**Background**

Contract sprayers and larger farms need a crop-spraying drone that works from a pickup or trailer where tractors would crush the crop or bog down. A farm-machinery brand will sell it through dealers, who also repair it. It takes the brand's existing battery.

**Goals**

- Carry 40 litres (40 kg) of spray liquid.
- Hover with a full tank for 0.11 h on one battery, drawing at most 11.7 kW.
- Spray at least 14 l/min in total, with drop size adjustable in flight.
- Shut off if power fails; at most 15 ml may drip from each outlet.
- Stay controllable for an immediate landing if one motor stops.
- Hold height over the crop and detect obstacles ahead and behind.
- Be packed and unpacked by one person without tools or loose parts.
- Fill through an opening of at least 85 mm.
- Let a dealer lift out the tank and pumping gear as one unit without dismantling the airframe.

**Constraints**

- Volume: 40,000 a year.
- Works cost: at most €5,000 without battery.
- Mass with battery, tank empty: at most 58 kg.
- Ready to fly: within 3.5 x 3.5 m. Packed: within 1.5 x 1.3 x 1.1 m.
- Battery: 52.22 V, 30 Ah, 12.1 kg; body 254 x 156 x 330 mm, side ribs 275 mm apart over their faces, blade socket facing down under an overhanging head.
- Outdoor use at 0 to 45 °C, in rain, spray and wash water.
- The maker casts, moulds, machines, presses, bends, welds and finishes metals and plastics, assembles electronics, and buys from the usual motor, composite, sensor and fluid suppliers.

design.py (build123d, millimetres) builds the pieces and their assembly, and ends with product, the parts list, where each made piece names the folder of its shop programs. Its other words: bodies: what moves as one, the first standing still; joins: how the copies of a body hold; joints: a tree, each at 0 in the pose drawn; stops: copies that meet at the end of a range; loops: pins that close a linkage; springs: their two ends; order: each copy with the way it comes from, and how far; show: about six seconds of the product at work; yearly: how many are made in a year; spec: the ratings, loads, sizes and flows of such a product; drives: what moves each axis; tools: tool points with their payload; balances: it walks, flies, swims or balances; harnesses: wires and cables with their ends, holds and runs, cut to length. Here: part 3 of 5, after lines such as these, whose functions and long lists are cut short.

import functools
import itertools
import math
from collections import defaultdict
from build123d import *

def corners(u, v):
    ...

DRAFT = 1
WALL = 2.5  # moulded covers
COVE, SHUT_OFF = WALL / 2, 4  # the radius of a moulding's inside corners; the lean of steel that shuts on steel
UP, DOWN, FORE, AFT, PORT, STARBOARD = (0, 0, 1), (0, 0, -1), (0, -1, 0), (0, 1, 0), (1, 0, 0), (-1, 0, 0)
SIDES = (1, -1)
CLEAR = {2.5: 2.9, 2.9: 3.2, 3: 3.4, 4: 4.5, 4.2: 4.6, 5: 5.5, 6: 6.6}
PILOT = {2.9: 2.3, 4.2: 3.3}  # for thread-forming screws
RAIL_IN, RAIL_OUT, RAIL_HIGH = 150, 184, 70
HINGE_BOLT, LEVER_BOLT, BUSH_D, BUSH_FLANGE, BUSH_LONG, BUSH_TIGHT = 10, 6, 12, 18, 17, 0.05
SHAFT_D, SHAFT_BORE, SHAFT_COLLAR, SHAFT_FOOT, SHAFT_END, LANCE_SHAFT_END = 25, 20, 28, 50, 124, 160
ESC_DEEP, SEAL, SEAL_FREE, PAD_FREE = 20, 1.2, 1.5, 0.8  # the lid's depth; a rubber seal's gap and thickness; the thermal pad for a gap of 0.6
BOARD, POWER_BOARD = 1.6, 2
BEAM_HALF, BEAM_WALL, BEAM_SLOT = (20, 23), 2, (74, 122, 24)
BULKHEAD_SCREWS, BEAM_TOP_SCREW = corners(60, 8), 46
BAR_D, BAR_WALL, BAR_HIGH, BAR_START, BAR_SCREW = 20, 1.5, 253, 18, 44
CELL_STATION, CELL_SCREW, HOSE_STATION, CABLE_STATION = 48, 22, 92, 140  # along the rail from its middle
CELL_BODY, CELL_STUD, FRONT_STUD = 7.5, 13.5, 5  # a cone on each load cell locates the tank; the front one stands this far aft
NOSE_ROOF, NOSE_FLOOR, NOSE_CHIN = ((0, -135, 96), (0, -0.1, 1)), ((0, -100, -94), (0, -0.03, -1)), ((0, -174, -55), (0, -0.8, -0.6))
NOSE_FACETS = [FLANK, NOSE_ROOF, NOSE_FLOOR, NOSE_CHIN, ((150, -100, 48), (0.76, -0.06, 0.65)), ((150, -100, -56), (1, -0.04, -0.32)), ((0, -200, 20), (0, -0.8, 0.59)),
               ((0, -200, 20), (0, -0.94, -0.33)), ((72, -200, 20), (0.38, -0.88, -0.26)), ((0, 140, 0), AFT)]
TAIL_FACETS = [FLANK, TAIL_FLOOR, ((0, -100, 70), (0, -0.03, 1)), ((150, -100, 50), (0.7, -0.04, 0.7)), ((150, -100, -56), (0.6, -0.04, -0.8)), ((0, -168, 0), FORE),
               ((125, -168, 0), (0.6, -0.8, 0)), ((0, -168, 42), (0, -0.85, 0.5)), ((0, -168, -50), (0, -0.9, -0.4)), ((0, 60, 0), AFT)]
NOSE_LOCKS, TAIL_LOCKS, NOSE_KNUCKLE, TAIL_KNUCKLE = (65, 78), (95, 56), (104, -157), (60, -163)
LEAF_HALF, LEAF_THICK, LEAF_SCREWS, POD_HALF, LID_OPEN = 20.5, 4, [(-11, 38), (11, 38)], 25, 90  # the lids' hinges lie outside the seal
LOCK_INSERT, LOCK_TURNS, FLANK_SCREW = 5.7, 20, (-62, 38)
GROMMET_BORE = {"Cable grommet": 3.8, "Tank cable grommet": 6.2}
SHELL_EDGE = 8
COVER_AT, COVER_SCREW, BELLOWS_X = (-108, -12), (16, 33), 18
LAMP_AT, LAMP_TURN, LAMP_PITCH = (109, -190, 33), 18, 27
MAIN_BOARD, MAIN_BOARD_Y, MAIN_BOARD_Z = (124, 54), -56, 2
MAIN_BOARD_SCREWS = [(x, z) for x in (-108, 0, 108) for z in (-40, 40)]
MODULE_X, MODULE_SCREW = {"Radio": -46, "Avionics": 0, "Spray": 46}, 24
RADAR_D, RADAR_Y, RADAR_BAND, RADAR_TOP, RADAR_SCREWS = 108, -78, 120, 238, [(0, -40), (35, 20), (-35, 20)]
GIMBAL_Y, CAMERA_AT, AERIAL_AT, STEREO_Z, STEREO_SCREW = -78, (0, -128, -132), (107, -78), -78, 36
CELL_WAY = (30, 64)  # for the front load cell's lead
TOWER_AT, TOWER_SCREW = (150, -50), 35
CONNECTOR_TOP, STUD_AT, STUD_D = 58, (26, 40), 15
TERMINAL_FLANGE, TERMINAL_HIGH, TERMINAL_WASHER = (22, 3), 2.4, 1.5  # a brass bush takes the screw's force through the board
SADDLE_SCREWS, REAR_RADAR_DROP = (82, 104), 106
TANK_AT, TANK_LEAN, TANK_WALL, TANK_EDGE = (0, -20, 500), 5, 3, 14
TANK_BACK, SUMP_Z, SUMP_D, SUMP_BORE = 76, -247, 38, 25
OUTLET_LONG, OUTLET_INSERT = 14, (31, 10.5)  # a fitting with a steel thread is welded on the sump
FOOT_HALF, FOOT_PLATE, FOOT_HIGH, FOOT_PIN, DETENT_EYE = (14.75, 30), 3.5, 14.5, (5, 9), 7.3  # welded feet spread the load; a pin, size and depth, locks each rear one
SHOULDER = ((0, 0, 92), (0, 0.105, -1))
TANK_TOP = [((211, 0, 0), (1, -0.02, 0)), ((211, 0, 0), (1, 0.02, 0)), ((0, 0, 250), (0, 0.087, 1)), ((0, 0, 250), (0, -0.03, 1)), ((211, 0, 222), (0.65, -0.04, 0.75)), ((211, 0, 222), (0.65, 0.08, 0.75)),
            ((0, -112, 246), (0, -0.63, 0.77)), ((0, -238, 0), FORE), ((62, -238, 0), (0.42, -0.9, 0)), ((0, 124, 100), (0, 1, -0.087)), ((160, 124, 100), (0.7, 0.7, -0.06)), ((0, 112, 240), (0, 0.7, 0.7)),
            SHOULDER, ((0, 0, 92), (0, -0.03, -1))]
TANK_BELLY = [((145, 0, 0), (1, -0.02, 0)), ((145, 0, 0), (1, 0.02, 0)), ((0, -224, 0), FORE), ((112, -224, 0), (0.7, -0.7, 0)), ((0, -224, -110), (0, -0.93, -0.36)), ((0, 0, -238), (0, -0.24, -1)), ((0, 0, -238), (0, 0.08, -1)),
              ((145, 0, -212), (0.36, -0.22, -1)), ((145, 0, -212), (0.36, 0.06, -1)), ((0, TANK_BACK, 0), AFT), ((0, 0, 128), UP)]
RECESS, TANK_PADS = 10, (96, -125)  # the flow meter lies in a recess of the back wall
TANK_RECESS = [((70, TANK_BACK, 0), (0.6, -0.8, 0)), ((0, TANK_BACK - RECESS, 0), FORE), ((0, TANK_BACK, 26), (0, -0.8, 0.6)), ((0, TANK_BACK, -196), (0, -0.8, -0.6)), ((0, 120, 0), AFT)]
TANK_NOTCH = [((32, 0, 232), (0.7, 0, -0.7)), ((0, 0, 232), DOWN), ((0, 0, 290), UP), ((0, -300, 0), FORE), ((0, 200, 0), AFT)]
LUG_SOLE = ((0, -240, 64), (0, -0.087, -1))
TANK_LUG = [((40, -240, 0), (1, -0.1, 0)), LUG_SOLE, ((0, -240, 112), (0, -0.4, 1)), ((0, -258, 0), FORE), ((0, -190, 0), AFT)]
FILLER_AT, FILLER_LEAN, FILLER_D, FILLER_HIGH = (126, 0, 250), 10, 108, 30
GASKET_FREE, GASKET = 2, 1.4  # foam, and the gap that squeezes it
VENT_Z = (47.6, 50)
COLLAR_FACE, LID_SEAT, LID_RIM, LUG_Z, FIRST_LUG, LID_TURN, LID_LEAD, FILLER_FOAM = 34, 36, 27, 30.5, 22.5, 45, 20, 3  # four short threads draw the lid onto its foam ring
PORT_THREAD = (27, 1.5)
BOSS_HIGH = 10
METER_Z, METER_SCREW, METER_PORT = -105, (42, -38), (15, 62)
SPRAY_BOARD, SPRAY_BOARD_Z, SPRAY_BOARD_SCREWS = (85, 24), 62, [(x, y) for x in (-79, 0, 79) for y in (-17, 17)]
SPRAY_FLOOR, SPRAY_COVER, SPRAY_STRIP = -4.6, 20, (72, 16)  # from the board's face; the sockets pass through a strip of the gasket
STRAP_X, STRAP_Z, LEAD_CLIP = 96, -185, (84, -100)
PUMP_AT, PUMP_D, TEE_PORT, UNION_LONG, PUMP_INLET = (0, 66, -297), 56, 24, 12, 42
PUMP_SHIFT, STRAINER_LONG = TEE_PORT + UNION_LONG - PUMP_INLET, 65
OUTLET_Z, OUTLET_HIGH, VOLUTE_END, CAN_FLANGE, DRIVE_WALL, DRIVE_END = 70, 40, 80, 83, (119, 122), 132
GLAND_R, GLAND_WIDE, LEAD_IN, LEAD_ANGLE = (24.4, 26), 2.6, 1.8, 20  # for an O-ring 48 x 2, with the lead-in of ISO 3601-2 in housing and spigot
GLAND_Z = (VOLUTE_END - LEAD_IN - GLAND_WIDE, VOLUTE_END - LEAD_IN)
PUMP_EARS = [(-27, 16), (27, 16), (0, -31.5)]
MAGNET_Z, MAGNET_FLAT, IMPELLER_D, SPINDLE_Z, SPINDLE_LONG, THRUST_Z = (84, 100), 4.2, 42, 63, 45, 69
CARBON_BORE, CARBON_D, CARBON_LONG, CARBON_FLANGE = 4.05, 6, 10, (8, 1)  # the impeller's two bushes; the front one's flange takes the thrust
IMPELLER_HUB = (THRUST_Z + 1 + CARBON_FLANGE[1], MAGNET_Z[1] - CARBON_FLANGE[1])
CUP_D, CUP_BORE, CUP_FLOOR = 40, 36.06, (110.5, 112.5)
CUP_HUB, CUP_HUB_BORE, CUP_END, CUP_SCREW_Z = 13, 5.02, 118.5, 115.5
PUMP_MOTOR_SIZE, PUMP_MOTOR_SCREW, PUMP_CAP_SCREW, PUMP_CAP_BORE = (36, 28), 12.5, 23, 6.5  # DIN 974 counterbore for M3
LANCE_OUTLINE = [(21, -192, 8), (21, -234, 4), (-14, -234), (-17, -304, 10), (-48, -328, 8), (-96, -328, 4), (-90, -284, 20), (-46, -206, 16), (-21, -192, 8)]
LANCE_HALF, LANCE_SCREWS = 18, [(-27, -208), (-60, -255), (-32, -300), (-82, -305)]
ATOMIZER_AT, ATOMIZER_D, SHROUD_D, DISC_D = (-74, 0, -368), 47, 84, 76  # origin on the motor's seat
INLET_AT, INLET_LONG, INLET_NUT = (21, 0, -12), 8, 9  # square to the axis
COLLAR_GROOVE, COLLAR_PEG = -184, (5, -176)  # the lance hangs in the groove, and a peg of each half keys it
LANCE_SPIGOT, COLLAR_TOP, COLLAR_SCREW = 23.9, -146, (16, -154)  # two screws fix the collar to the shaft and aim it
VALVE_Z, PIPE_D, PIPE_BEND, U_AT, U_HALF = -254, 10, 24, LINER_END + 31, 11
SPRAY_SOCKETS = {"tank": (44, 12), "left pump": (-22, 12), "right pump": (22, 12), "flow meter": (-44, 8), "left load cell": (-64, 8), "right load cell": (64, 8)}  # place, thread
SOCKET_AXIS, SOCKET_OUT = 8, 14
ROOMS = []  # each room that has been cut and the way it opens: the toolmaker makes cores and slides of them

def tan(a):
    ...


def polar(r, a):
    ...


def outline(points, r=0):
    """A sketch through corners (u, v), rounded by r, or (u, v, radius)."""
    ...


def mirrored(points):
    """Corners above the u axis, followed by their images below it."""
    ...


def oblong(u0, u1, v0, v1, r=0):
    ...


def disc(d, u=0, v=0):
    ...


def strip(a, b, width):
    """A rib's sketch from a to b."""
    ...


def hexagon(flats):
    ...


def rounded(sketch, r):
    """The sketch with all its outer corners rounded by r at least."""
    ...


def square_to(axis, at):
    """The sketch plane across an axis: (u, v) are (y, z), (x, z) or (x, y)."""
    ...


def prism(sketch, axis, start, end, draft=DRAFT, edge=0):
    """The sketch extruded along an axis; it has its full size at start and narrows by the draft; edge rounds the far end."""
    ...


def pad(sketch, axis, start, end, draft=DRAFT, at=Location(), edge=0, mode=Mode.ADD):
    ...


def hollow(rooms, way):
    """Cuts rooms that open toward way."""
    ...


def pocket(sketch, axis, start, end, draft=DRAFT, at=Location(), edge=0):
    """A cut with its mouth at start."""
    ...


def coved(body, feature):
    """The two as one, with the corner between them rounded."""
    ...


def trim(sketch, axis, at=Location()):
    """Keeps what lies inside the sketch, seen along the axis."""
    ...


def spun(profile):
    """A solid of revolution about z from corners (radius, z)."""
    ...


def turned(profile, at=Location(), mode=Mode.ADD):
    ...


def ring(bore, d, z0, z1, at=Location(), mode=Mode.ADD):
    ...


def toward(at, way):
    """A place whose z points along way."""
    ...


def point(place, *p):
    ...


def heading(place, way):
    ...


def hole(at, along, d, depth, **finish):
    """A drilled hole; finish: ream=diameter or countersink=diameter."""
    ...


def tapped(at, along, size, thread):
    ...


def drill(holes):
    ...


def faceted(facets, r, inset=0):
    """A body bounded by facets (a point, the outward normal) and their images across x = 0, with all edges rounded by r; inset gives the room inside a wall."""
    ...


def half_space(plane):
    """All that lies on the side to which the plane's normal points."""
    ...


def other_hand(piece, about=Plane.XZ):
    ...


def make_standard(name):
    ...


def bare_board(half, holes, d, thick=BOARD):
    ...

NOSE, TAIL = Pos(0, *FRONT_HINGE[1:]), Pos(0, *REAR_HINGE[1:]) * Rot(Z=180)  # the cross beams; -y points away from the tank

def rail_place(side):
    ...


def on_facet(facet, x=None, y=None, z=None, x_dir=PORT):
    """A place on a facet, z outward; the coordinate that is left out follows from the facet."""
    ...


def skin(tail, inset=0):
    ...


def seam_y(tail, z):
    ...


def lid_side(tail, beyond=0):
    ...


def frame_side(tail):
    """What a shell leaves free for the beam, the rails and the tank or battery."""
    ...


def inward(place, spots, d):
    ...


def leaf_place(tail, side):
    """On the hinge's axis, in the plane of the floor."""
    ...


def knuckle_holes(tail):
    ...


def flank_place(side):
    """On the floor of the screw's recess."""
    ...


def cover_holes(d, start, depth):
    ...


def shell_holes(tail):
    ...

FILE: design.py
def shell(tail, machined):
    lock_x, lock_z = TAIL_LOCKS if tail else NOSE_LOCKS
    start = seam_y(tail, lock_z)
    with BuildPart() as part:
        add(skin(tail))
        add([skin(tail, WALL), lid_side(tail, GASKET), frame_side(tail)], mode=Mode.SUBTRACT)
        for side in SIDES:  # the lid is screwed down on these bosses
            boss = prism(disc(8.4, side * lock_x, lock_z), "y", start, start + 14) + prism(oblong(side * lock_x - 1.2, side * lock_x + 1.2, lock_z + 2, lock_z + 30), "y", start, start + 13.5)
            add((boss & skin(tail, WALL / 2)) - (lid_side(tail, GASKET) & half_space(Plane.XY.offset(lock_z + 4.3))))
            pocket(disc(4, side * lock_x, lock_z), "y", start, start + 10, 0)
            drop = outline(mirrored([(FLANK_SCREW[0] + 5, 6, 4.5), (FLANK_SCREW[0] - 13, 2, 1.5)]))
            hollow(prism(Pos(0, FLANK_SCREW[1]) * drop, "x", side * 153, side * 148, 0) & half_space(Plane(flank_place(side))), (side, 0, 0))
        pocket(oblong(COVER_AT[0] - 25, COVER_AT[0] + 21, COVER_AT[1] - 20, COVER_AT[1] + 20, 8), "x", 156, 146, 2, [Location(), Pos(0, 0, 2 * COVER_AT[1]) * Rot(Y=180)])
        if machined:
            drill(shell_holes(tail))
    return part.part


def lid_seal(tail):
    """Foam tape on the shell's rim."""
    with BuildPart() as part:
        add(skin(tail) & lid_side(tail, GASKET))
        add([skin(tail, WALL), lid_side(tail, GASKET - GASKET_FREE)], mode=Mode.SUBTRACT)
    return part.part


def make_nose_seal():
    return lid_seal(False)


def make_tail_seal():
    return lid_seal(True)


def make_nose_shell(machined=True):
    return shell(False, machined)


def make_tail_shell(machined=True):
    return shell(True, machined)


def lamp_place(side):
    x, y, z = LAMP_AT
    return Pos(side * x, y, z) * Rot(Z=side * LAMP_TURN) * Rot(X=90)


def lid_holes(tail):
    stereo = on_facet(NOSE_CHIN, 0, None, STEREO_Z)
    return knuckle_holes(tail) + ([] if tail else inward(stereo, [(side * STEREO_SCREW, 0) for side in SIDES], CLEAR[4]) + inward(stereo, [(0, 0)], 12))


def hinge_cheeks(tail):
    """Where each cheek begins and ends across the lid, and the heel and toe of its lower edge."""
    x, y, z = leaf_place(tail, 1).position
    spans = [sorted((side * x + way * (LEAF_HALF + 0.1), side * x + way * (POD_HALF - 0.5))) for side in SIDES for way in SIDES]
    return spans, (y + 3, z - 5.05), (seam_y(tail, z), z - 0.9)


@functools.cache
def lid_body(tail, inset=0):
    x, y, z = leaf_place(tail, 1).position
    body = faceted(TAIL_FACETS if tail else NOSE_FACETS, SHELL_EDGE, inset)
    for side in SIDES:
        body += prism(oblong(side * x - POD_HALF + inset, side * x + POD_HALF - inset, z + 4.8 + inset, z + 21 - inset, 2 if inset else 4), "y", y + 26, y - 5 + inset, 1, COVE if inset else 3)
        if not tail:
            u, v = side * LAMP_AT[0], LAMP_AT[2]
            pod = prism(oblong(u - 38 + inset, u + 38 - inset, v - 25 + inset, v + 25 - inset, 22 - inset), "y", -140, -215, 6)
            face = Plane(lamp_place(side)).offset(-inset)
            pod = pod.split(face, keep=Keep.BOTTOM)
            body = body + pod.fillet(COVE, pod.faces().filter_by(face)[0].edges()) if inset else coved(body, pod)
    return body


def lid(tail, machined):
    (lock_x, lock_z), (_, y, z), (spans, heel, toe) = TAIL_LOCKS if tail else NOSE_LOCKS, leaf_place(tail, 1).position, hinge_cheeks(tail)
    start, side_view = seam_y(tail, lock_z), outline([(toe[0], z + 10), (y - 4.9, z + 10), (y - 4.9, z - 4.9, 4.8), heel, toe])
    with BuildPart() as part:
        add(lid_body(tail))
        add([prism(oblong(u0, u1, z - 9, z + 12), "y", toe[0] + 3, y - 6, 0.5) & prism(side_view, "x", u0, u1, 0) for u0, u1 in spans])  # cheeks of the hinges
        pad([disc(13, side * lock_x, lock_z) for side in SIDES], "y", start - 3, start - 19, 2, edge=1)
        hollow(lid_body(tail, WALL), AFT)
        add([prism(disc(13.4, side * lock_x, lock_z), "y", start - 24, start + 4, 1.5) & faceted(TAIL_FACETS if tail else NOSE_FACETS, SHELL_EDGE, WALL / 2) for side in SIDES])
        add(lid_side(tail), mode=Mode.INTERSECT)
        if not tail:
            fillet([e for e in part.edges().filter_by(GeomType.ELLIPSE) if e.is_closed and (e @ 0).Z > lock_z - 10], COVE)  # the roots of the lock bosses
        pad([disc(9, side * lock_x, lock_z) for side in SIDES], "y", start - 3, start)
        pocket([disc(9.4, side * lock_x, lock_z) for side in SIDES], "y", start + 3, start)
        pocket([disc(8.6, side * lock_x, lock_z) for side in SIDES], "y", start - 24, start - 4, 2)
        pocket([disc(CLEAR[3], side * lock_x, lock_z) for side in SIDES], "y", start - 4, start, 0)
        if not tail:
            pocket([oblong(side * LAMP_AT[0] - 25, side * LAMP_AT[0] + 25, LAMP_AT[2] - 12.5, LAMP_AT[2] + 12.5, 10) for side in SIDES], "y", -202, -177, SHUT_OFF)
        if machined:
            drill(lid_holes(tail))
    return part.part


def make_nose_lid(machined=True):
    return lid(False, machined)


def make_tail_lid(machined=True):
    return lid(True, machined)


def bulkhead_holes():
    return cover_holes(PILOT[2.9], WALL, 5) + [hole(point(flank_place(side), 0, 0, 0.8 - WALL), heading(flank_place(side), DOWN), PILOT[2.9], 6) for side in SIDES]


def bulkhead(tail, machined):
    """It closes the shell out into its wings; sealant lies on its rim."""
    back, x0, x1 = -BEAM_HALF[0], *BEAM_SLOT[:2]
    with BuildPart() as part:
        pad(oblong(-200, 200, -120, 120), "y", back, back - 6.5, 0)
        hollow([Solid.extrude(face, (0, 3, 0)) for face in skin(tail, 2 * WALL).intersect(square_to("y", back - 6.5)).faces()], FORE)
        pad([disc(9, x, z + MAIN_BOARD_Z) for x, z in MAIN_BOARD_SCREWS], "y", back, MAIN_BOARD_Y, 2)
        pad([oblong(side * 143.8, side * 155, z - 6, z + 6) for side in SIDES for z in (COVER_AT[1] + way * COVER_SCREW[1] for way in SIDES)], "y", back, COVER_AT[0] + COVER_SCREW[0] - 6, 0.6)
        pad([oblong(side * 143.8, side * 155, FLANK_SCREW[1] - 5, FLANK_SCREW[1] + 5) for side in SIDES], "y", back, FLANK_SCREW[0] - 6, 0.6)
        add(skin(tail, WALL + 0.02), mode=Mode.INTERSECT)
        pocket([disc(4.6, x, z + MAIN_BOARD_Z) for x, z in MAIN_BOARD_SCREWS], "y", back, MAIN_BOARD_Y + 12, 1.5)
        pocket([disc(PILOT[2.9], x, z + MAIN_BOARD_Z) for x, z in MAIN_BOARD_SCREWS], "y", MAIN_BOARD_Y, MAIN_BOARD_Y + 9.5, 0)
        pocket([*(oblong(side * x0, side * x1, -16, 16, 8) for side in SIDES), *(disc(CLEAR[4.2] + 0.2, *p) for p in BULKHEAD_SCREWS)], "y", back - 3.5, back, 1.5)
        if tail:
            pocket([disc(STUD_D + 1.7, side * STUD_AT[0], STUD_AT[1]) for side in SIDES], "y", back - 3.5, back, 1.5)
        else:
            pocket(disc(15, *CELL_WAY), "y", back - 3.5, back - WALL, 1.5)
            pocket(disc(10, *CELL_WAY), "y", back - WALL, back, 0)
        if machined:
            drill(bulkhead_holes())
    return part.part


def make_nose_bulkhead(machined=True):
    return bulkhead(False, machined)


def make_tail_bulkhead(machined=True):
    return bulkhead(True, machined)


def make_cover_seal():
    with BuildPart() as part:
        pad(outline(mirrored([(-29, 26.8, 15), (26, 26.8)])), "x", 0, GASKET_FREE, 0)
        pocket(outline(mirrored([(-26, 23.8, 12), (22, 23.8)])), "x", 0, GASKET_FREE, 0)
    return part.part


def make_side_cover():
    with BuildPart() as part:
        pad(outline(mirrored([(-29, 27, 15), (45, 27, 15)])), "x", GASKET, 38, 2, edge=13)
        trim(oblong(-5, 50, -40, 26), "z", Rot(Z=-1))
        pad([oblong(COVER_SCREW[0] - 6, COVER_SCREW[0] + 6, side * 22, side * (COVER_SCREW[1] + 5), 4) for side in SIDES], "x", GASKET, 4)
        pad([disc(8, COVER_SCREW[0], side * COVER_SCREW[1]) for side in SIDES], "x", GASKET, 0)
        room = prism(outline(mirrored([(-27, 25, 13), (45, 25, 13)])), "x", 0, 36, 2, 11)
        end = Plane(Rot(Z=-1) * Plane.XZ.offset(-24).location)
        room = room.split(end)
        hollow(room.fillet(1, room.faces().filter_by(end)[0].edges().sort_by(Axis.X)[1:]), STARBOARD)
        hollow(prism(outline([(-5, -13.4), (BELLOWS_X + 13, -12.8, 12.5), (BELLOWS_X + 13, 12.8, 12.5), (-5, 13.4)]), "y", 20, 70, 0), STARBOARD)
        pocket([disc(CLEAR[2.9], COVER_SCREW[0], side * COVER_SCREW[1]) for side in SIDES], "x", 4, 0, 0)
    return part.part


def bellows_line(inset=0):
    folds = [(r - inset, 7 + 4.6 * k + z) for k in range(5) for r, z in ((12.4, 0), (14.8, 2.3))]
    return [*folds, (12.4 - inset, 30)]


def make_bellows():
    """Along z; the side cover's wall lies in the groove, and the flange is trapped between cover and shell."""
    with BuildPart() as part:
        turned([(11, 0), (BELLOWS_X - 1, 0), (BELLOWS_X - 1, 1.6), (12.8, 1.6), (12.8, 4.2), (14.6, 4.2), (14.6, 5.4), *bellows_line(), *reversed(bellows_line(1.4))])
        pad(oblong(1 - BELLOWS_X, 0, 1 - BELLOWS_X, BELLOWS_X - 1) - disc(26), "z", 0, 1.6, 0)  # closes the cover's slot
        split(bisect_by=Plane.YZ.offset(GASKET - BELLOWS_X), keep=Keep.TOP)
    return part.part


def grommet(bore):
    with BuildPart() as part:
        turned([(bore / 2, 2), (7, 2, 1), (7, 0), (5, 0), (5, -WALL), (6, -WALL), (5, -WALL - 2), (bore / 2, -WALL - 2)])
    return part.part


def make_cable_grommet():
    return grommet(GROMMET_BORE["Cable grommet"])


def make_tank_cable_grommet():
    return grommet(GROMMET_BORE["Tank cable grommet"])


def front_board_holes():
    return [*MAIN_BOARD_SCREWS, *((x, side * MODULE_SCREW) for x in MODULE_X.values() for side in SIDES)]


def make_front_board():
    return bare_board(MAIN_BOARD, front_board_holes(), 3.2)


def make_power_board():
    with BuildPart() as part:
        add(bare_board(MAIN_BOARD, MAIN_BOARD_SCREWS, 3.2, POWER_BOARD))
        pocket([disc(STUD_D + 0.2, side * STUD_AT[0], STUD_AT[1] - MAIN_BOARD_Z) for side in SIDES], "z", 0, POWER_BOARD, 0)
    return part.part


def make_terminal_bush():
    with BuildPart() as part:
        ring(CLEAR[6], TERMINAL_FLANGE[0], -TERMINAL_FLANGE[1], 0)
        ring(CLEAR[6], STUD_D, 0, TERMINAL_HIGH)
    return part.part


def make_terminal_washer():
    """Drawn pressed flat."""
    with BuildPart() as part:
        ring(6.4, 14, 0, TERMINAL_WASHER)
    return part.part


def module_threads():
    return [tapped((0, side * MODULE_SCREW, 0), UP, 3, 8) for side in SIDES]


def module(wide, high, deep):
    with BuildPart() as part:
        pad(oblong(-wide / 2, wide / 2, -high / 2, high / 2, 4), "z", 0, deep, edge=2)
        pocket([oblong(5 * k - 1.4, 5 * k + 1.4, 8 - high / 2, high / 2 - 8) for k in range(-int(wide / 10) + 1, int(wide / 10))], "z", deep, deep - 5, 0)
        drill(module_threads())
    return part.part


def make_avionics_module():
    return module(52, 60, 30)


def make_radio_module():
    return module(34, 60, 22)


def make_spray_module():
    return module(34, 60, 18)


def make_front_radar_base():
    seat = Pos(0, -RADAR_Y, 0) * on_facet(NOSE_ROOF, 0, RADAR_Y)
    with BuildPart() as part:
        ring(0, RADAR_D + 2, 80, RADAR_BAND)
        split(bisect_by=Plane(seat), keep=Keep.TOP)
        drill(radar_threads())
    return part.part


def radar_threads():
    seat = Pos(0, -RADAR_Y, 0) * on_facet(NOSE_ROOF, 0, RADAR_Y)
    return [tapped(point(seat, *p, 0), heading(seat, UP), 4, 11) for p in RADAR_SCREWS]


def make_front_radar():
    with BuildPart() as part:
        pad(disc(RADAR_D + 1), "z", RADAR_BAND, RADAR_TOP, edge=6)
    return part.part


def make_rear_radar():
    with BuildPart() as part:
        pad(disc(RADAR_D + 1), "x", 72, -58, edge=6)
    return part.part


def rear_radar_threads():
    return [tapped((x, 0, 46), DOWN, 4, 12) for x in SADDLE_SCREWS]


def make_rear_radar_base():
    with BuildPart() as part:
        pad(disc(RADAR_D + 2), "x", 72, 75, 0)
        pad(disc(78), "x", 75, 112, 3, edge=4)
        pad(oblong(75, 111, -14, 14, 3), "z", 20, 46, 0)
        pad([oblong(6 * k - 1, 6 * k + 1, -22, 22) for k in range(-3, 4)], "x", 112, 115, 0)
        unit_screws([polar(RADAR_D / 2 - 6, 60 * k) for k in range(6)], 4.5, 75, 1)
        drill(rear_radar_threads())
    return part.part

def make_radar_saddle():
    """Between the rear crossbar, on the origin, and the radar."""
    low = 46 - REAR_RADAR_DROP
    with BuildPart() as part:
        pad(oblong(75.4, 110.6, -14, 14, 4), "z", low, -4)
        pocket(oblong(77.8, 108.2, -11.6, 11.6, 2), "z", low, -12.6)
        pocket([oblong(80, 106, side * 8.4, side * 10.6) for side in SIDES], "z", -13, -8.5)
        hollow(prism(disc(BAR_D), "x", 40, 150, 0), UP)
        pocket([disc(CLEAR[4], x) for x in SADDLE_SCREWS], "z", 0, -13, 0)
    return part.part


def make_headlamp():
    with BuildPart() as part:
        pad(oblong(-29.5, 29.5, -15.5, 15.5, 13), "z", 0, 2, 0, edge=0.8)
        pad([disc(20, side * LAMP_PITCH / 2) for side in SIDES], "z", 0, -10, 6)
        pocket([disc(18, side * LAMP_PITCH / 2) for side in SIDES], "z", 2, 0.5, 0)
    return part.part


def make_headlamp_lens():
    with BuildPart() as part:
        pad(disc(18), "z", 0.5, 3.5, 0, edge=2.5)
    return part.part


def make_stereo_camera():
    with BuildPart() as part:
        pad(oblong(-72, 72, -12, 12, 10), "z", 0, 18, 3, edge=3)
        pad([disc(15, side * 60) for side in SIDES], "z", 18, 20, 0)
        pocket([disc(11, side * 60) for side in SIDES], "z", 20, 18.5, 20)
        pocket([disc(8.5, side * STEREO_SCREW) for side in SIDES], "z", 18, 14, 0)
        pocket([disc(CLEAR[4], side * STEREO_SCREW) for side in SIDES], "z", 14, 0, 0)
    return part.part


def gimbal_threads():
    seat = Pos(-Vector(CAMERA_AT)) * on_facet(NOSE_FLOOR, 0, GIMBAL_Y)
    return [tapped(point(seat, side * 24, 0, 0), heading(seat, UP), 4, 11) for side in SIDES]


def unit_screws(spots, d, face, out):
    """The sunk heads of a bought unit's own screws, on a face square to x."""
    pocket([disc(d + 0.8, *p) - disc(d, *p) for p in spots], "x", face, face - out * 1.2, 0)
    pocket([Pos(*p) * hexagon(d / 2.5) for p in spots], "x", face, face - out, 0)


def make_gimbal_fork():
    """The origin is on the tilt axis; the motor is in the thicker cheek."""
    seat = Pos(-Vector(CAMERA_AT)) * on_facet(NOSE_FLOOR, 0, GIMBAL_Y)
    arm = outline([(-4, 12), (34, 33), (62, 33), (62, 26), (8, -11)], 3)
    cheek, seam = (Rot(Z=30) * outline(mirrored([(-r, r, r - 0.1), (r - 3, r, 2)])) for r in (20, 19.5))
    with BuildPart() as part:
        pad(oblong(-34, 34, -14, 18, 5), "z", 0, 15, 0, seat)
        pad([arm, disc(42)], "x", 19, 25, 0)
        pad(arm, "x", -19, -30, 0)
        pad(cheek, "x", -19, -41, 0, edge=1)
        pocket(cheek - seam, "x", -35.4, -35, 0)
        unit_screws([polar(16, 30 + a) for a in (100, 180, 260)] + [polar(15, 30 + a) for a in (-35, 35)], 3.5, -41, -1)
        pocket(disc(8.1), "x", -24, 23, 0)
        drill(gimbal_threads())
    return part.part


def make_gimbal_camera():
    with BuildPart() as part:
        pad(disc(38), "x", -18.8, 18.8, 0)
        pad(disc(8), "x", -23.8, 22.8, 0)
        pad(disc(24), "y", 0, -24, 0, edge=2)
        pocket(disc(16), "y", -24, -22, 30)
        for k in range(-3, 4):
            add(prism(oblong(2, 25, -25, 25), "x", 4 * k - 1, 4 * k + 1, 0) - prism(disc(32), "x", -20, 20, 0), mode=Mode.SUBTRACT)
    return part.part


def make_radio_antenna():
    with BuildPart() as part:
        turned([(0, -10), (3, -10), (3, 0), (6.5, 0), (6, 12), (4.8, 76, 3), (0, 76)])
    return part.part


def make_antenna_cap():
    with BuildPart() as part:
        turned([(27.5, 0), (26.5, 23, 2), (21, 24, 1), (19.5, 63, 3), (0, 63), (0, 61), (17.6, 61, 1), (19, 22), (24.6, 21, 1), (25.5, 0)])
        pad([Rot(Z=15 * k + 7.5) * oblong(26, 28, -1.6, 1.6) for k in range(24)], "z", 0, 19, 2.5)  # ribs
        pad([oblong(-4.5, 4.5, side * 26, side * (TOWER_SCREW + 4.5), 2) for side in SIDES], "z", 0, 2.5)
        pocket([disc(CLEAR[3], 0, side * TOWER_SCREW) for side in SIDES], "z", 3, 0, 0)
    return part.part


def make_satellite_antenna():
    with BuildPart() as part:
        turned([(0, 0), (19, 0), (17.4, 61, 2), (0, 61)])
    return part.part


def stud_threads():
    return [tapped((side * STUD_AT[0], MAIN_BOARD_Y + TERMINAL_FLANGE[1], STUD_AT[1]), AFT, 6, 12) for side in SIDES]


def make_battery_connector():
    top = BEAM_HALF[1]
    with BuildPart() as part:
        pad(oblong(-40, 40, -19.5, 17, 5), "z", top, CONNECTOR_TOP, 0, edge=2)
        pad(oblong(-53, 53, -9, 9, 4), "z", top, top + 4, 0)
        pocket([oblong(10 * k - 3.5, 10 * k + 3.5, top + 4, CONNECTOR_TOP - 5, 1) for k in range(-3, 4)], "y", 17, 14, 0)
        pocket([disc(CLEAR[4.2], side * BEAM_TOP_SCREW) for side in SIDES], "z", top + 4, top, 0)
        add(make_battery_contacts(), mode=Mode.SUBTRACT)
    return part.part


@functools.cache
def make_battery_contacts():
    """The blades of both poles on their carrier, and the studs that the power board is screwed to."""
    with BuildPart() as part:
        pad(oblong(-34, 34, -6, 6), "z", STUD_AT[1] - 8, CONNECTOR_TOP - 2, 0)
        pad([oblong(5.2 * k - 29.2, 5.2 * k - 28, -5.5, 5.5) for k in range(12)], "z", CONNECTOR_TOP - 2, CONNECTOR_TOP + 13, 0)
        pad([disc(3, side * 32.4) for side in SIDES], "z", CONNECTOR_TOP - 2, CONNECTOR_TOP + 16, 0)
        pad([disc(STUD_D, side * STUD_AT[0], STUD_AT[1]) for side in SIDES], "y", 0, MAIN_BOARD_Y + TERMINAL_FLANGE[1], 0)
        drill(stud_threads())
    return part.part


# ---------------------------------------------------------------- tank and pumps
TANK = Pos(TANK_AT) * Rot(X=TANK_LEAN)
FILLER = Pos(FILLER_AT) * Rot(Y=FILLER_LEAN)


def blended(body, other, r, cut=False):
    """Joins or cuts two bodies, and rounds the edges where they meet."""
    both = (body - other if cut else body + other).solid()
    fresh = new_edges(body, other, combined=both)
    return both.fillet(r, [e for e in both.edges() if any((e @ 0.5 - f @ 0.5).length < 0.01 for f in fresh)])


def tank_body(inset=0, neck=FILLER_HIGH):
    r = FILLER_D / 2 - inset
    body = blended(faceted(TANK_TOP, TANK_EDGE, inset), faceted(TANK_NOTCH, 8, -inset), 8 - inset, cut=True)
    spout = FILLER * spun([(0, -25), (r, -25), (r, neck), (0, neck)])
    sump = spun([(0, SUMP_Z + inset), (SUMP_D / 2 - inset, SUMP_Z + inset, inset), (SUMP_D / 2 - inset, -225), (0, -225)])
    for other, blend in ((faceted(TANK_BELLY, TANK_EDGE, inset), 5), (faceted(TANK_LUG, 8, inset), 3), (spout, 3), (sump, 3)):
        body = blended(body, other, blend + inset)
    body = blended(body, faceted(TANK_RECESS, 6, -inset), 6 - inset, cut=True)
    return body + [prism(disc(24, side * TANK_PADS[0], TANK_PADS[1]), "y", TANK_BACK - inset - 1, TANK_BACK - inset + 1, 65) for side in SIDES]


def port(at, along, thread=10):
    size, pitch = PORT_THREAD
    return hole(at, along, size - pitch, thread + 2.5, tap=size, pitch=pitch, tap_depth=thread)


def sump_holes():
    return [hole((0, 0, SUMP_Z), UP, SUMP_BORE, TANK_WALL + 2)]


def make_tank():
    with BuildPart() as part:
        add(tank_body())
        add(tank_body(TANK_WALL, FILLER_HIGH + 1), mode=Mode.SUBTRACT)
        drill(sump_holes())
    return part.part


def make_outlet_insert():
    """Its face is on z = 0; grooves key it in the plastic."""
    d, long = OUTLET_INSERT
    with BuildPart() as part:
        ring(PORT_THREAD[0], d, 0, long)
        pocket([Rot(Z=30 * k) * oblong(d / 2 - 0.7, d, -1.5, 1.5) for k in range(12)], "z", 0, long - 3, 0)
    return part.part


def make_tank_outlet():
    insert = make_outlet_insert()
    ROOMS.clear()
    with BuildPart() as part:
        pad(disc(SUMP_D), "z", OUTLET_LONG, 0)
        add(insert, mode=Mode.SUBTRACT)
        pocket(disc(PORT_THREAD[0]), "z", OUTLET_INSERT[1], 0, 0)
        pocket(disc(PORT_THREAD[0] + 1), "z", OUTLET_LONG, OUTLET_INSERT[1])
    return part.part


def make_tank_foot():
    """Its face on the tank is z = 0."""
    (x, y), (pin, deep) = FOOT_HALF, FOOT_PIN
    with BuildPart() as part:
        pad(oblong(-x, x, -y, y, 4), "z", 0, -FOOT_PLATE)
        pad([disc(22.5), oblong(-x, x, -5, 5)], "z", 0, -FOOT_HIGH)
        add(prism(oblong(-1.5, 1.5, -y, y), "z", 0, -FOOT_HIGH) & prism(outline([(1 - y, -3), (y - 1, -3), (10, -FOOT_HIGH), (-10, -FOOT_HIGH)]), "x", -2, 2, 0))
        pocket(disc(CELL_STUD + 2), "z", -FOOT_HIGH, -FOOT_PLATE, 9)
        for side in SIDES:
            pocket(disc(pin + 0.2, 0, -deep), "x", side * (x + 1), side * 6, 0)
    return part.part


def make_detent_pin():
    r = FOOT_PIN[0] / 2
    with BuildPart() as part:
        turned([(0, -36), (r - 0.75, -36), (r, -35.25), (r, 0), (4, 0), (4, 2), (0, 2)])
        pad(oblong(-1.5, 1.5, -r, r, 1), "z", 2, 10, 0)
        pocket(disc(2.4, 0, DETENT_EYE), "x", -2, 2, 0)
        add(Pos(r - 0.55, 0, -31) * Solid.make_sphere(1))
    return part.part


def make_detent_ring():
    with BuildPart() as part:
        with Locations(Location((0, 0, DETENT_EYE + 10.25), (90, 0, 0))):
            Torus(10.25, 0.75)
    return part.part


def lug_slope():
    return LID_LEAD / (math.pi * (FILLER_D + 14))


def lug_places(first=FIRST_LUG):
    return [Rot(Z=first + 90 * k) for k in range(4)]


def make_filler_collar():
    """Welded on the neck's rim. Each lug is a piece of thread with a stop at its end."""
    r = FILLER_D / 2
    lug = outline([(17, COLLAR_FACE), (16.9, LUG_Z + 22.9 * lug_slope()), (-6, LUG_Z), (-6.1, LID_RIM + 1), (-9.4, LID_RIM + 1), (-9.6, COLLAR_FACE)])
    with BuildPart() as part:
        turned([(r + 2.6, 13), (r + 5.4, 13), (r + 6, COLLAR_FACE), (r - 5, COLLAR_FACE), (r - 4.9, FILLER_HIGH), (r + 2.2, FILLER_HIGH)])
        rim = spun([(r + 4, LID_RIM), (r + 8.8, LID_RIM), (r + 9, COLLAR_FACE), (r + 4, COLLAR_FACE)])
        add([rim & place * prism(lug, "x", 0, r + 10, 0) for place in lug_places(0)])
    return part.part


def make_filler_lid():
    r = FILLER_D / 2
    with BuildPart() as part:
        turned([(0, 42.5), (r - 12, 42.5, 2), (r - 7, LID_SEAT - 1.6), (r - 3.5, LID_SEAT - 1.6), (r - 3.3, LID_SEAT), (r + 9.25, LID_SEAT), (r + 9.45, LID_RIM), (r + 12, LID_RIM),
                (r + 11.8, 38.5, 1.5), (r - 5.9, 38.5), (r - 10.5, 45, 4), (0, 45)])
        pad(oblong(r + 6.3, r + 10, -6, 6), "z", LUG_Z + 1, LID_RIM, at=lug_places())  # claws, and the slots through which they are moulded
        slot = prism(oblong(r + 5.9, r + 9.6, -6.4, 6.4), "z", 39, LID_RIM) & half_space(Plane((0, -6, LUG_Z), z_dir=(0, -lug_slope(), 1)))
        hollow([place * slot for place in lug_places()], UP)
        for k in range(8):  # grips
            add(Rot(Z=45 * k) * (prism(oblong(r - 12, r + 9, -1.4, 1.4), "z", 37, 46, 2) - spun([(0, 30), (r - 6, 30), (r - 6, 36.5), (r - 11, 44), (0, 44)])))
        pad(disc(22), "z", 44, VENT_Z[1], 3, edge=2)
        pocket(disc(17), "z", 42, VENT_Z[0], 3)
        pocket([disc(3), *(disc(3.2, *polar(4.7, 90 * k)) for k in range(4))], "z", VENT_Z[1], VENT_Z[0], 0)  # air for 24 litres a minute
    return part.part


def make_vent_valve():
    """The umbrella lies under the lid's holes: air gets in, liquid stays in."""
    z0, z1 = VENT_Z
    with BuildPart() as part:
        turned([(0, z0 - 1.6), (7.5, z0 - 0.5), (7.5, z0), (1.5, z0), (1.5, z1), (2, z1), (1, z1 + 2), (0, z1 + 2)])
    return part.part


def make_filler_gasket():
    with BuildPart() as part:
        ring(FILLER_D - 8, FILLER_D + 2, 0, FILLER_FOAM)
    return part.part


def make_tank_boss():
    with BuildPart() as part:
        turned([(0, 0), (8, 0), (8, 1.6), (3.8, 1.6), (3.4, BOSS_HIGH), (0, BOSS_HIGH)])
        pocket(disc(PILOT[2.9]), "z", BOSS_HIGH, 1.2, 0)
    return part.part


def tank_back(x, z):
    """A place on the tank's back wall: z out of it, y up."""
    return TANK * Plane((x, TANK_BACK, z), x_dir=STARBOARD, z_dir=AFT).location


def cell_height(place, facet):
    sole = TANK * on_facet(facet, 0, facet[0][1])
    return (sole.position - place.position).dot(heading(sole, UP)) / heading(place, UP).dot(heading(sole, UP))


def cell_place(side):
    """On the left or right rail, or (0) on the front beam."""
    return rail_place(side) * Pos(0, CELL_STATION, RAIL_HIGH / 2) if side else NOSE * Pos(0, 0, BEAM_HALF[1]) * Rot(Z=90)


def foot_place(side):
    """As its load cell sees it."""
    return Pos(0 if side else FRONT_STUD, 0, cell_height(cell_place(side), SHOULDER if side else LUG_SOLE))


def load_cell(screw, side):
    x, _, high = foot_place(side).position
    body = CELL_BODY if side else high - FOOT_HIGH - 1
    with BuildPart() as part:
        pad(oblong(-15, 15, -screw - 8, screw + 8, 4), "z", 0, 4, 0)
        pad(oblong(-13, 13, -15, 15, 3), "z", 4, body, 0)
        pad(disc(CELL_STUD, x), "z", body, high - FOOT_PLATE, 7, edge=0.8)
        pocket(disc(FOOT_PIN[0] + 2, 0, high - FOOT_PIN[1]), "x", -15, 15, 0)
        pocket([disc(CLEAR[4.2], 0, way * screw) for way in SIDES], "z", 4, 0, 0)
    return part.part


def make_rail_load_cell():
    return load_cell(CELL_SCREW, 1)


def make_front_load_cell():
    return load_cell(BEAM_TOP_SCREW, 0)


def make_flow_meter():
    x, y = METER_SCREW
    with BuildPart() as part:
        pad(oblong(-35, 35, -44, 44, 5), "z", 0, 22, edge=3)
        pad(oblong(-x - 6, x + 6, y - 6, y + 6, 3), "z", 0, 4.5, 0)
        for side in SIDES:
            pad([Pos(way * METER_PORT[0], 12) * hexagon(19) for way in SIDES], "y", side * 42, side * METER_PORT[1], 0)
        pocket([disc(8, way * METER_PORT[0], 12) for way in SIDES], "y", -70, 70, 0)
        pocket([disc(CLEAR[2.9], side * x, y) for side in SIDES], "z", 5, 0, 0)
    return part.part


def socket_pins(name):
    x, d = SPRAY_SOCKETS[name]
    return (x, d / 2 + 1.5 - SPRAY_BOARD[1]), corners(d / 4, d / 4), d / 8


def make_spray_board():
    with BuildPart() as part:
        add(bare_board(SPRAY_BOARD, SPRAY_BOARD_SCREWS, 3.2))
        pocket([disc(d, x + u, y + v) for (x, y), spots, d in map(socket_pins, SPRAY_SOCKETS) for u, v in spots], "z", 0, BOARD, 0)
    return part.part


def spray_outline(inset=0):
    x, y = (v + 4 - inset for v in SPRAY_BOARD)
    return oblong(-x, x, -y, y, 5 - inset)


def spray_strip(grow=0):
    x, z = SPRAY_STRIP
    return outline([(-x - grow, SPRAY_FLOOR + SEAL), (x + grow, SPRAY_FLOOR + SEAL), (x - 1 + grow, z + grow), (1 - x - grow, z + grow)])


def make_spray_board_base():
    """Like gasket and cover, it has its origin on the board's face."""
    with BuildPart() as part:
        pad(spray_outline(), "z", SPRAY_FLOOR, SPRAY_FLOOR - 8)
        pocket(spray_outline(2), "z", SPRAY_FLOOR - 8, SPRAY_FLOOR - WALL)
        pad([disc(7.4, *p) for p in SPRAY_BOARD_SCREWS], "z", SPRAY_FLOOR, -BOARD)
        pocket([disc(CLEAR[2.9], *p) for p in SPRAY_BOARD_SCREWS], "z", SPRAY_FLOOR - WALL, -BOARD, 0)
    return part.part


def make_spray_board_gasket():
    y = -SPRAY_BOARD[1]
    with BuildPart() as part:
        pad(spray_outline(), "z", SPRAY_FLOOR, SPRAY_FLOOR + SEAL_FREE, 0)
        pocket(spray_outline(3), "z", SPRAY_FLOOR, SPRAY_FLOOR + SEAL_FREE, 0)
        add(prism(spray_strip(0.55), "y", y, y - 6, 0) & prism(oblong(-99, 99, y - 4, y - 1), "z", SPRAY_FLOOR + SEAL, SPRAY_COVER))
        pocket([disc(d - 0.3, x, SOCKET_AXIS) for x, d in SPRAY_SOCKETS.values()], "y", y - 5, y - 0.5, 0)
    return part.part


def make_spray_board_cover():
    y, rim = -SPRAY_BOARD[1], SPRAY_FLOOR + SEAL
    with BuildPart() as part:
        pad(spray_outline(), "z", rim, SPRAY_COVER, edge=3)
        pocket(spray_outline(2), "z", rim, SPRAY_COVER - 2, edge=1)
        pad([disc(9.6, *p) for p in SPRAY_BOARD_SCREWS], "z", SPRAY_COVER - 1, 0, 1.5)
        pocket([disc(6.6, *p) for p in SPRAY_BOARD_SCREWS], "z", SPRAY_COVER, 2, 1.2)
        pocket([disc(CLEAR[2.9], *p) for p in SPRAY_BOARD_SCREWS], "z", 2, 0, 0)
        hollow(prism(spray_strip(), "y", y - 0.5, y - 8, 0), DOWN)
    return part.part


def round_socket(d):
    """At the board's edge, its thread toward -y."""
    with BuildPart() as part:
        pad(oblong(-d / 2 - 2, d / 2 + 2, 0, d + 2, 1), "z", 0, SOCKET_AXIS + d / 2 + 1.5, 0)
        pad(disc(d, 0, SOCKET_AXIS), "y", 0, -SOCKET_OUT, 0)
        pocket(disc(d - 2.6, 0, SOCKET_AXIS), "y", -SOCKET_OUT, -5, 0)
        pad(disc(2 * d / 3 - 1, 0, SOCKET_AXIS), "y", -5, -SOCKET_OUT, 0)  # the contact carrier
    return part.part


def make_power_socket():
    return round_socket(12)


def make_signal_socket():
    return round_socket(8)


def tee_holes():
    return [port((0, -PUMP_AT[1], TEE_PORT), DOWN), port((0, TEE_PORT, 0), FORE), *(port((side * TEE_PORT, 0, 0), (-side, 0, 0)) for side in SIDES)]


def make_sump_tee(machined=True):
    y = -PUMP_AT[1]
    with BuildPart() as part:
        turned([(0, y - 17), (16.4, y - 17, 10), (16.4, TEE_PORT), (0, TEE_PORT)], Rot(X=-90))
        pad(disc(32), "x", -TEE_PORT, TEE_PORT, 0)
        pad(disc(32, 0, y), "z", 0, TEE_PORT, 0.6)
        pocket(disc(25.4), "y", TEE_PORT, y - 13.5, 0.5, edge=6)
        pocket(disc(25), "x", TEE_PORT, 0, 1, [Location(), Rot(Z=180)])
        pocket(disc(24.4, 0, y), "z", TEE_PORT, 0, 2)
        if machined:
            drill(tee_holes())
    return part.part


def flutes(d, count, wide):
    return [strip(polar(d / 2 - 3, 360 / count * k), polar(d / 2, 360 / count * k), wide) for k in range(count)]


def make_swivel_union():
    with BuildPart() as part:
        ring(18, PORT_THREAD[0], -7, UNION_LONG + 7)
        ring(18, 50, 0, UNION_LONG)
        pad(flutes(54, 16, 4), "z", 0, UNION_LONG, 0)
    return part.part


def make_drain_plug():
    with BuildPart() as part:
        ring(0, PORT_THREAD[0], -7, 0)
        pad(disc(46), "z", 0, 18, 0, edge=3)
        pocket([disc(14, *polar(26, 60 * k)) for k in range(6)], "z", 18, 4, 0)
    return part.part


def make_strainer():
    """On the plug's end; its rim lies in the tee's bore, so that the liquid runs out through the mesh to the pumps. The mesh over its windows is left out"""
    end = -7 - STRAINER_LONG
    with BuildPart() as part:
        turned([(9, -7), (10.2, -7), (10.2, end + 3), (12, end + 3), (12, end + 0.8), (11.2, end), (9, end)])
        pocket([oblong(-5, 5, end + 5 + 20 * k, end + 23 + 20 * k) for k in range(3)], "x", -12, 12, 0, [Location(), Rot(Z=90)])
    return part.part


def volute_holes():
    return [port((0, 0, PUMP_INLET), UP), hole((0, OUTLET_HIGH, OUTLET_Z), FORE, 9, 11, tap=10, pitch=1, tap_depth=9)]


def ears(d=8):
    return [disc(d, *p) for p in PUMP_EARS]


def make_pump_housing(machined=True):
    start, r, bore, mouth = PUMP_INLET, PUMP_D / 2, GLAND_R[1], GLAND_R[1] + LEAD_IN * tan(LEAD_ANGLE)
    gland = [(24.5, GLAND_Z[0]), (bore, GLAND_Z[0], 0.3), (bore, GLAND_Z[1], 1), (mouth, VOLUTE_END)]
    spider = [spun([(0, 60.5), (3, 60.5), (4.4, 64), (4.2, THRUST_Z), (0, THRUST_Z)]), *(prism(strip(polar(2, 120 * k), polar(14, 120 * k), 2), "z", 64, 57) for k in range(3))]  # carries spindle and thrust
    with BuildPart() as part:
        turned([(0, start), (16, start), (16.3, 60.6, 1.5), (r - 0.2, 60.6, 4), (r, OUTLET_Z), (r - 0.2, VOLUTE_END), (0, VOLUTE_END)])
        for end in (OUTLET_Z - 4, VOLUTE_END):
            pad(ears(), "z", OUTLET_Z, end)
        pad(disc(15, 0, OUTLET_Z), "y", 20, OUTLET_HIGH, 0)
        hollow(spun([(0, 64), (24.2, 64, 1), *gland, (0, VOLUTE_END)]) - spider[0], UP)
        hollow(prism(disc(25), "z", start, 64) - spider, DOWN)
        pocket(disc(4.2), "z", THRUST_Z, SPINDLE_Z - 0.3, 0.5)
        pocket(disc(8.6, 0, OUTLET_Z), "y", OUTLET_HIGH, 22)
        pocket(ears(PILOT[2.9]), "z", VOLUTE_END, VOLUTE_END - 11.5, 0.5)
        if machined:
            drill(volute_holes())
    return part.part


def make_pump_shell():
    """The closed can between the two magnets; it holds the spindle, and its shoulder keeps the O-ring behind the housing's lead-in."""
    z0, z1, end, (seat, bore), tip = VOLUTE_END, CAN_FLANGE, SPINDLE_Z + SPINDLE_LONG, GLAND_R, GLAND_Z[0] - LEAD_IN
    spigot = [(22.6, tip), (seat - LEAD_IN * tan(LEAD_ANGLE), tip), (seat, GLAND_Z[0], 1), (seat, GLAND_Z[1], 0.4), (bore - 0.2, GLAND_Z[1]), (bore - 0.2, z0, 0.8)]
    with BuildPart() as part:
        turned([*spigot, (PUMP_D / 2, z0), (PUMP_D / 2, z1), (13.3, z1, 1), (13, 106, 2.2), (4, 106, 0.8), (3.9, end + 1.6), (0, end + 1.6), (0, end), (1.985, end),
                (1.985, MAGNET_Z[1] + 0.3), (3.9, MAGNET_Z[1] + 0.3), (4, 104.4, 0.8), (11.6, 104.4, 0.8), (11.9, z0, 2), (22.5, z0, COVE)])
        pad(ears(), "z", z0, z1, 0)
        pocket(ears(CLEAR[2.9]), "z", z1, z0, 0)
    return part.part


def impeller_holes():
    return [hole((0, 0, IMPELLER_HUB[1]), DOWN, CARBON_D - 0.2, 32, ream=CARBON_D)]


def make_impeller(machined=True):
    z0, (nose, z1), r = MAGNET_Z[0], IMPELLER_HUB, IMPELLER_D / 2
    with BuildPart() as part:
        turned([(0, nose), (4.6, nose), (5, 73), (r, 73), (r, 75), (6, 75), (5.8, z0), (5.04, z0), (5.04, z0 + 6), (4.6, z0 + 6), (4.4, z1), (0, z1)])
        pad([strip(polar(9, 60 * k), polar(r - 0.8, 60 * k - 40), 1.8) for k in range(6)], "z", 73, 64.8)
        pocket(oblong(MAGNET_FLAT - 0.2, 7, -6, 6), "z", z1, z0, 0.7)  # drives by the flat in the magnet
        for mouth in IMPELLER_HUB:
            pocket(disc(CARBON_D - 0.3), "z", mouth, 85, 0.6)
        if machined:
            drill(impeller_holes())
    return part.part


def make_impeller_bush():
    flange, thick = CARBON_FLANGE
    with BuildPart() as part:
        ring(CARBON_BORE, CARBON_D + BUSH_TIGHT, thick - CARBON_LONG, 0)
        ring(CARBON_BORE, flange, 0, thick)
    return part.part


def make_inner_magnet():
    with BuildPart() as part:
        pad(disc(22), "z", *MAGNET_Z, 0)
        pocket(disc(10) - oblong(MAGNET_FLAT, 7, -6, 6), "z", *MAGNET_Z, 0)
    return part.part


def make_thrust_washer():
    with BuildPart() as part:
        ring(4.1, 9, 0, 0.8)
    return part.part


def make_outer_magnet():
    with BuildPart() as part:
        ring(28, 36, *MAGNET_Z)
    return part.part


def cup_holes():
    return [tapped((CUP_HUB / 2, 0, CUP_SCREW_Z), STARBOARD, 3, 6)]


def make_magnet_cup():
    (z0, z1), (floor, back), seat, r, hub = MAGNET_Z, CUP_FLOOR, CUP_BORE / 2, CUP_D / 2, CUP_HUB / 2
    with BuildPart() as part:
        turned([(seat, z0), (r, z0), (r, back - 0.5), (r - 0.5, back), (hub, back), (hub, CUP_END), (CUP_HUB_BORE / 2, CUP_END), (CUP_HUB_BORE / 2, floor), (17, floor), (17, z1), (seat, z1)])
        drill(cup_holes())
    return part.part


def drive_radius(z):
    return PUMP_D / 2 - (z - CAN_FLANGE) * tan(DRAFT)


def key_ways():
    """Where a key reaches the magnet cup's set screw; screws close these holes."""
    return [toward((side * drive_radius(CUP_SCREW_Z), 0, CUP_SCREW_Z), (side, 0, tan(DRAFT))) for side in SIDES]


def drive_holes():
    return [*(tapped((side * PUMP_CAP_SCREW, 0, DRIVE_END), DOWN, 3, 8.5) for side in SIDES), *(tapped(place.position, heading(place, DOWN), 4, 4.5) for place in key_ways())]


def make_pump_drive_housing(machined=True):
    """Of aluminium: it takes the motor's 26 W of loss out into the rotor wash."""
    w0, w1 = DRIVE_WALL
    with BuildPart() as part:
        pad(disc(PUMP_D), "z", CAN_FLANGE, DRIVE_END)
        pad(ears(), "z", CAN_FLANGE, CAN_FLANGE + 3)
        pocket(disc(PUMP_D - 4.6), "z", CAN_FLANGE, w0, 1.6, edge=1)
        pocket(disc(PUMP_D - 6), "z", DRIVE_END, w1, 2.5)
        pad([disc(7.6, side * PUMP_CAP_SCREW) for side in SIDES], "z", w1, DRIVE_END, 2.5)
        pocket([disc(10), *(disc(CLEAR[3], 0, side * PUMP_MOTOR_SCREW) for side in SIDES)], "z", w0, w1, 0)
        pocket(ears(CLEAR[2.9]), "z", CAN_FLANGE + 3, CAN_FLANGE, 0)
        pad(oblong(-9.5, 9.5, PUMP_D / 2 - 2, PUMP_D / 2 + 0.1), "z", CAN_FLANGE, CAN_FLANGE + 3)  # land for the gate
        if machined:
            drill(drive_holes())
    return part.part


def face_threads(apart):
    return [tapped((0, side * apart, 0), UP, 3, 6) for side in SIDES]


def motor_case(d, long, shaft, apart):
    """A small inner-rotor motor; its face is on z = 0, the shaft points down."""
    with BuildPart() as part:
        pad(disc(d), "z", 0, long, 0, edge=2)
        pocket(disc(shaft + 0.06), "z", 0, long - 2, 0)
        pocket(disc(d / 2 + 0.6), "z", 8, long - 4, 0)
        drill(face_threads(apart))
    return part.part


def motor_spindle(d, long, shaft, out):
    with BuildPart() as part:
        ring(0, shaft, -out, long - 2.1)
        ring(0, d / 2, 8.1, long - 4.1)
    return part.part


def make_pump_motor():
    return motor_case(*PUMP_MOTOR_SIZE, 5, PUMP_MOTOR_SCREW)


def make_pump_motor_shaft():
    with BuildPart() as part:
        add(motor_spindle(*PUMP_MOTOR_SIZE, 5, 11.5))
        pocket(oblong(2, 3, -3, 3), "z", -11.5, -3, 0)
    return part.part


def make_pump_spindle():
    return make_standard(f"ISO2338 4x{SPINDLE_LONG}")


def make_pump_end_cap():
    with BuildPart() as part:
        pad(outline([(-29, -29, 24), (29, -29, 24), (29, 18, 20), (11, 44, 8), (-11, 44, 8), (-29, 18, 20)]), "z", 0, 21, 3, edge=4)
        pocket(outline([(-27, -27, 22), (27, -27, 22), (27, 17.4, 18), (10, 42, 6), (-10, 42, 6), (-27, 17.4, 18)]), "z", 0, 19, 3, edge=2)
        pad([oblong(side * 18.3, side * 27.4, -4.8, 4.8, 2) for side in SIDES], "z", 19, 0, 0.6)
        pocket(oblong(-4, 4, 40, 50), "z", 0, 8, 3)  # for the lead
        pocket([disc(PUMP_CAP_BORE + 2 * 18 * tan(0.6), side * PUMP_CAP_SCREW) for side in SIDES], "z", 21, 3, 0.6)
        pocket([disc(CLEAR[3], side * PUMP_CAP_SCREW) for side in SIDES], "z", 3, 0, 0)
    return part.part


def make_pump_strap():
    """Round the pump, on the origin, and up to its boss on the tank; x along the pump."""
    y, top = TANK_BACK + BOSS_HIGH - PUMP_AT[1], STRAP_Z - PUMP_AT[2]
    bore = 2 * drive_radius(STRAP_X - PUMP_SHIFT)
    with BuildPart() as part:
        for side in SIDES:
            pad(disc(bore + 6.4), "x", 0, side * 6)
            pad(oblong(y, y + 4, 14, top + 9), "x", 0, side * 10, 0.6)
        for side in SIDES:
            pocket(disc(bore + 1), "x", side * 10, 0)
        pocket(disc(CLEAR[2.9], 0, top), "y", y + 5, y - 1, 0)
    return part.part


def make_hose_elbow():
    """Its thread points to -z, its hose nut to +x."""
    with BuildPart() as part:
        ring(0, 10, -7, 0)
        pad(disc(17), "z", 0, 22, 0, edge=4)
        pad(Pos(0, 13) * hexagon(17), "x", 4, 14, 0)
        pocket(disc(7), "z", -7, 16, 0)
        pocket(disc(8, 0, 13), "x", 14, 0, 0)
    return part.part


# ---------------------------------------------------------------- lance and atomizer
def make_lance_collar():
    seat, z = COLLAR_SCREW
    with BuildPart() as part:
        turned([(0, COLLAR_TOP), (15.5, COLLAR_TOP), (15.2, -170), (13.1, -170), (12.9, -190), (0, -190)])
        pad([rib for k, rib in enumerate(flutes(34, 24, 1.8)) if k % 12 not in (5, 6, 7)], "z", COLLAR_TOP, -169, 0.6)
        pad(oblong(-5, 5, -seat - 0.07, seat + 0.07), "z", COLLAR_TOP, -169, 0.5)
        turned(mirrored([(12.2, 1.8), (14.2, 2.6)]), Pos(0, 0, COLLAR_GROOVE), Mode.SUBTRACT)
        pocket(disc(LANCE_SPIGOT + 0.35), "z", COLLAR_TOP, -LANCE_SHAFT_END, 0.5)
        pocket(disc(21.2), "z", -LANCE_SHAFT_END, -190, 0.6)
        for side in SIDES:
            pocket([disc(CLEAR[4] - 0.2, 0, z), disc(COLLAR_PEG[0] + 0.1, 0, COLLAR_PEG[1])], "y", side * 17, side * 9, 0)
    return part.part


def lance_half(screwed):
    x, side_view = ATOMIZER_AT[0], outline(LANCE_OUTLINE)
    with BuildPart() as part:
        pad(side_view, "y", 0, LANCE_HALF, 2, edge=3)
        turned([(0, -171), (15.4, -171.3), (15.4, -195), (0, -195)])
        turned([(0, -318), (16, -318.3), (ATOMIZER_D / 2 + 2.4, -324, 2), (ATOMIZER_D / 2 + 2.4, -341.6), (0, -342)], Pos(x, 0, 0))
        pocket(rounded(Face(side_view.outer_wire().offset_2d(-WALL)), 2), "y", 0, LANCE_HALF - WALL, 2, edge=COVE)
        boss, floor = 4.8 if screwed else 3.5, LANCE_HALF - WALL
        turned([(0, 0), (boss - 0.3, 0), (boss, floor, 0.8), (boss + 1, floor), (boss + 1, floor + 1), (0, floor + 1)], [toward((u, 0, v), AFT) for u, v in LANCE_SCREWS])
        r, rib = ATOMIZER_D / 2, [(u, COLLAR_GROOVE + v) for u, v in mirrored([(13.05, 1.8), (12.35, 1.5)])]
        rooms = [spun([(0, -130), (13.05, -130), *rib, (13.05, -200), (0, -200)]),
                 Pos(x, 0, 0) * spun([(0, -320.4), (15, -320.7), (r, -324.7), (r, -329.4), (r + 1.1, -329.8), (r + 1.1, -331.9), (r, -332.2), (r, -380), (0, -380)])]
        hollow([*rooms, prism(disc(16), "z", -225, -240, 0), prism(disc(26, 0, VALVE_Z), "x", -25, -10, 0)], FORE)
        pad(disc(COLLAR_PEG[0], 0, COLLAR_PEG[1]), "y", 13.6, 10.8)
        if screwed:
            pocket([disc(6.3, *p) for p in LANCE_SCREWS], "y", LANCE_HALF, 3.5)
        pocket([disc(CLEAR[2.9] if screwed else PILOT[2.9], *p) for p in LANCE_SCREWS], "y", 0, 3.5 if screwed else 14, 0.5)
        split(bisect_by=Plane.XZ.offset(-0.1), keep=Keep.BOTTOM)
    return part.part


def make_lance_cover():
    return lance_half(True)


def make_lance_body():
    return other_hand(lance_half(False))


def make_solenoid_valve():
    with BuildPart() as part:
        turned([(4, 24), (PIPE_D / 2, 24), (PIPE_D / 2, 36), (7, 36), (7, 26), (10, 26), (10, 23), (8, 23), (8, 19), (11, 19), (11, -18, 2), (8, -18), (8, -30), (4, -30)])
        pad(disc(26), "x", -12, -44, 0, edge=2)
        pad(disc(14), "x", -6, -12, 0)
        pad(hexagon(14), "x", 7, 17, 0)
    return part.part


def inlet_place():
    return Pos(INLET_AT) * Rot(Y=90)

def inlet_holes():
    return [hole(point(inlet_place(), 0, 0, INLET_LONG), STARBOARD, 9, 13, tap=10, pitch=1, tap_depth=11)]


def make_hose_fitting():
    with BuildPart() as part:
        ring(7, 10, -7, 0)
        pad(hexagon(17), "z", 0, INLET_NUT, 0)
        pocket(disc(7), "z", INLET_NUT, 0, 0)
    return part.part
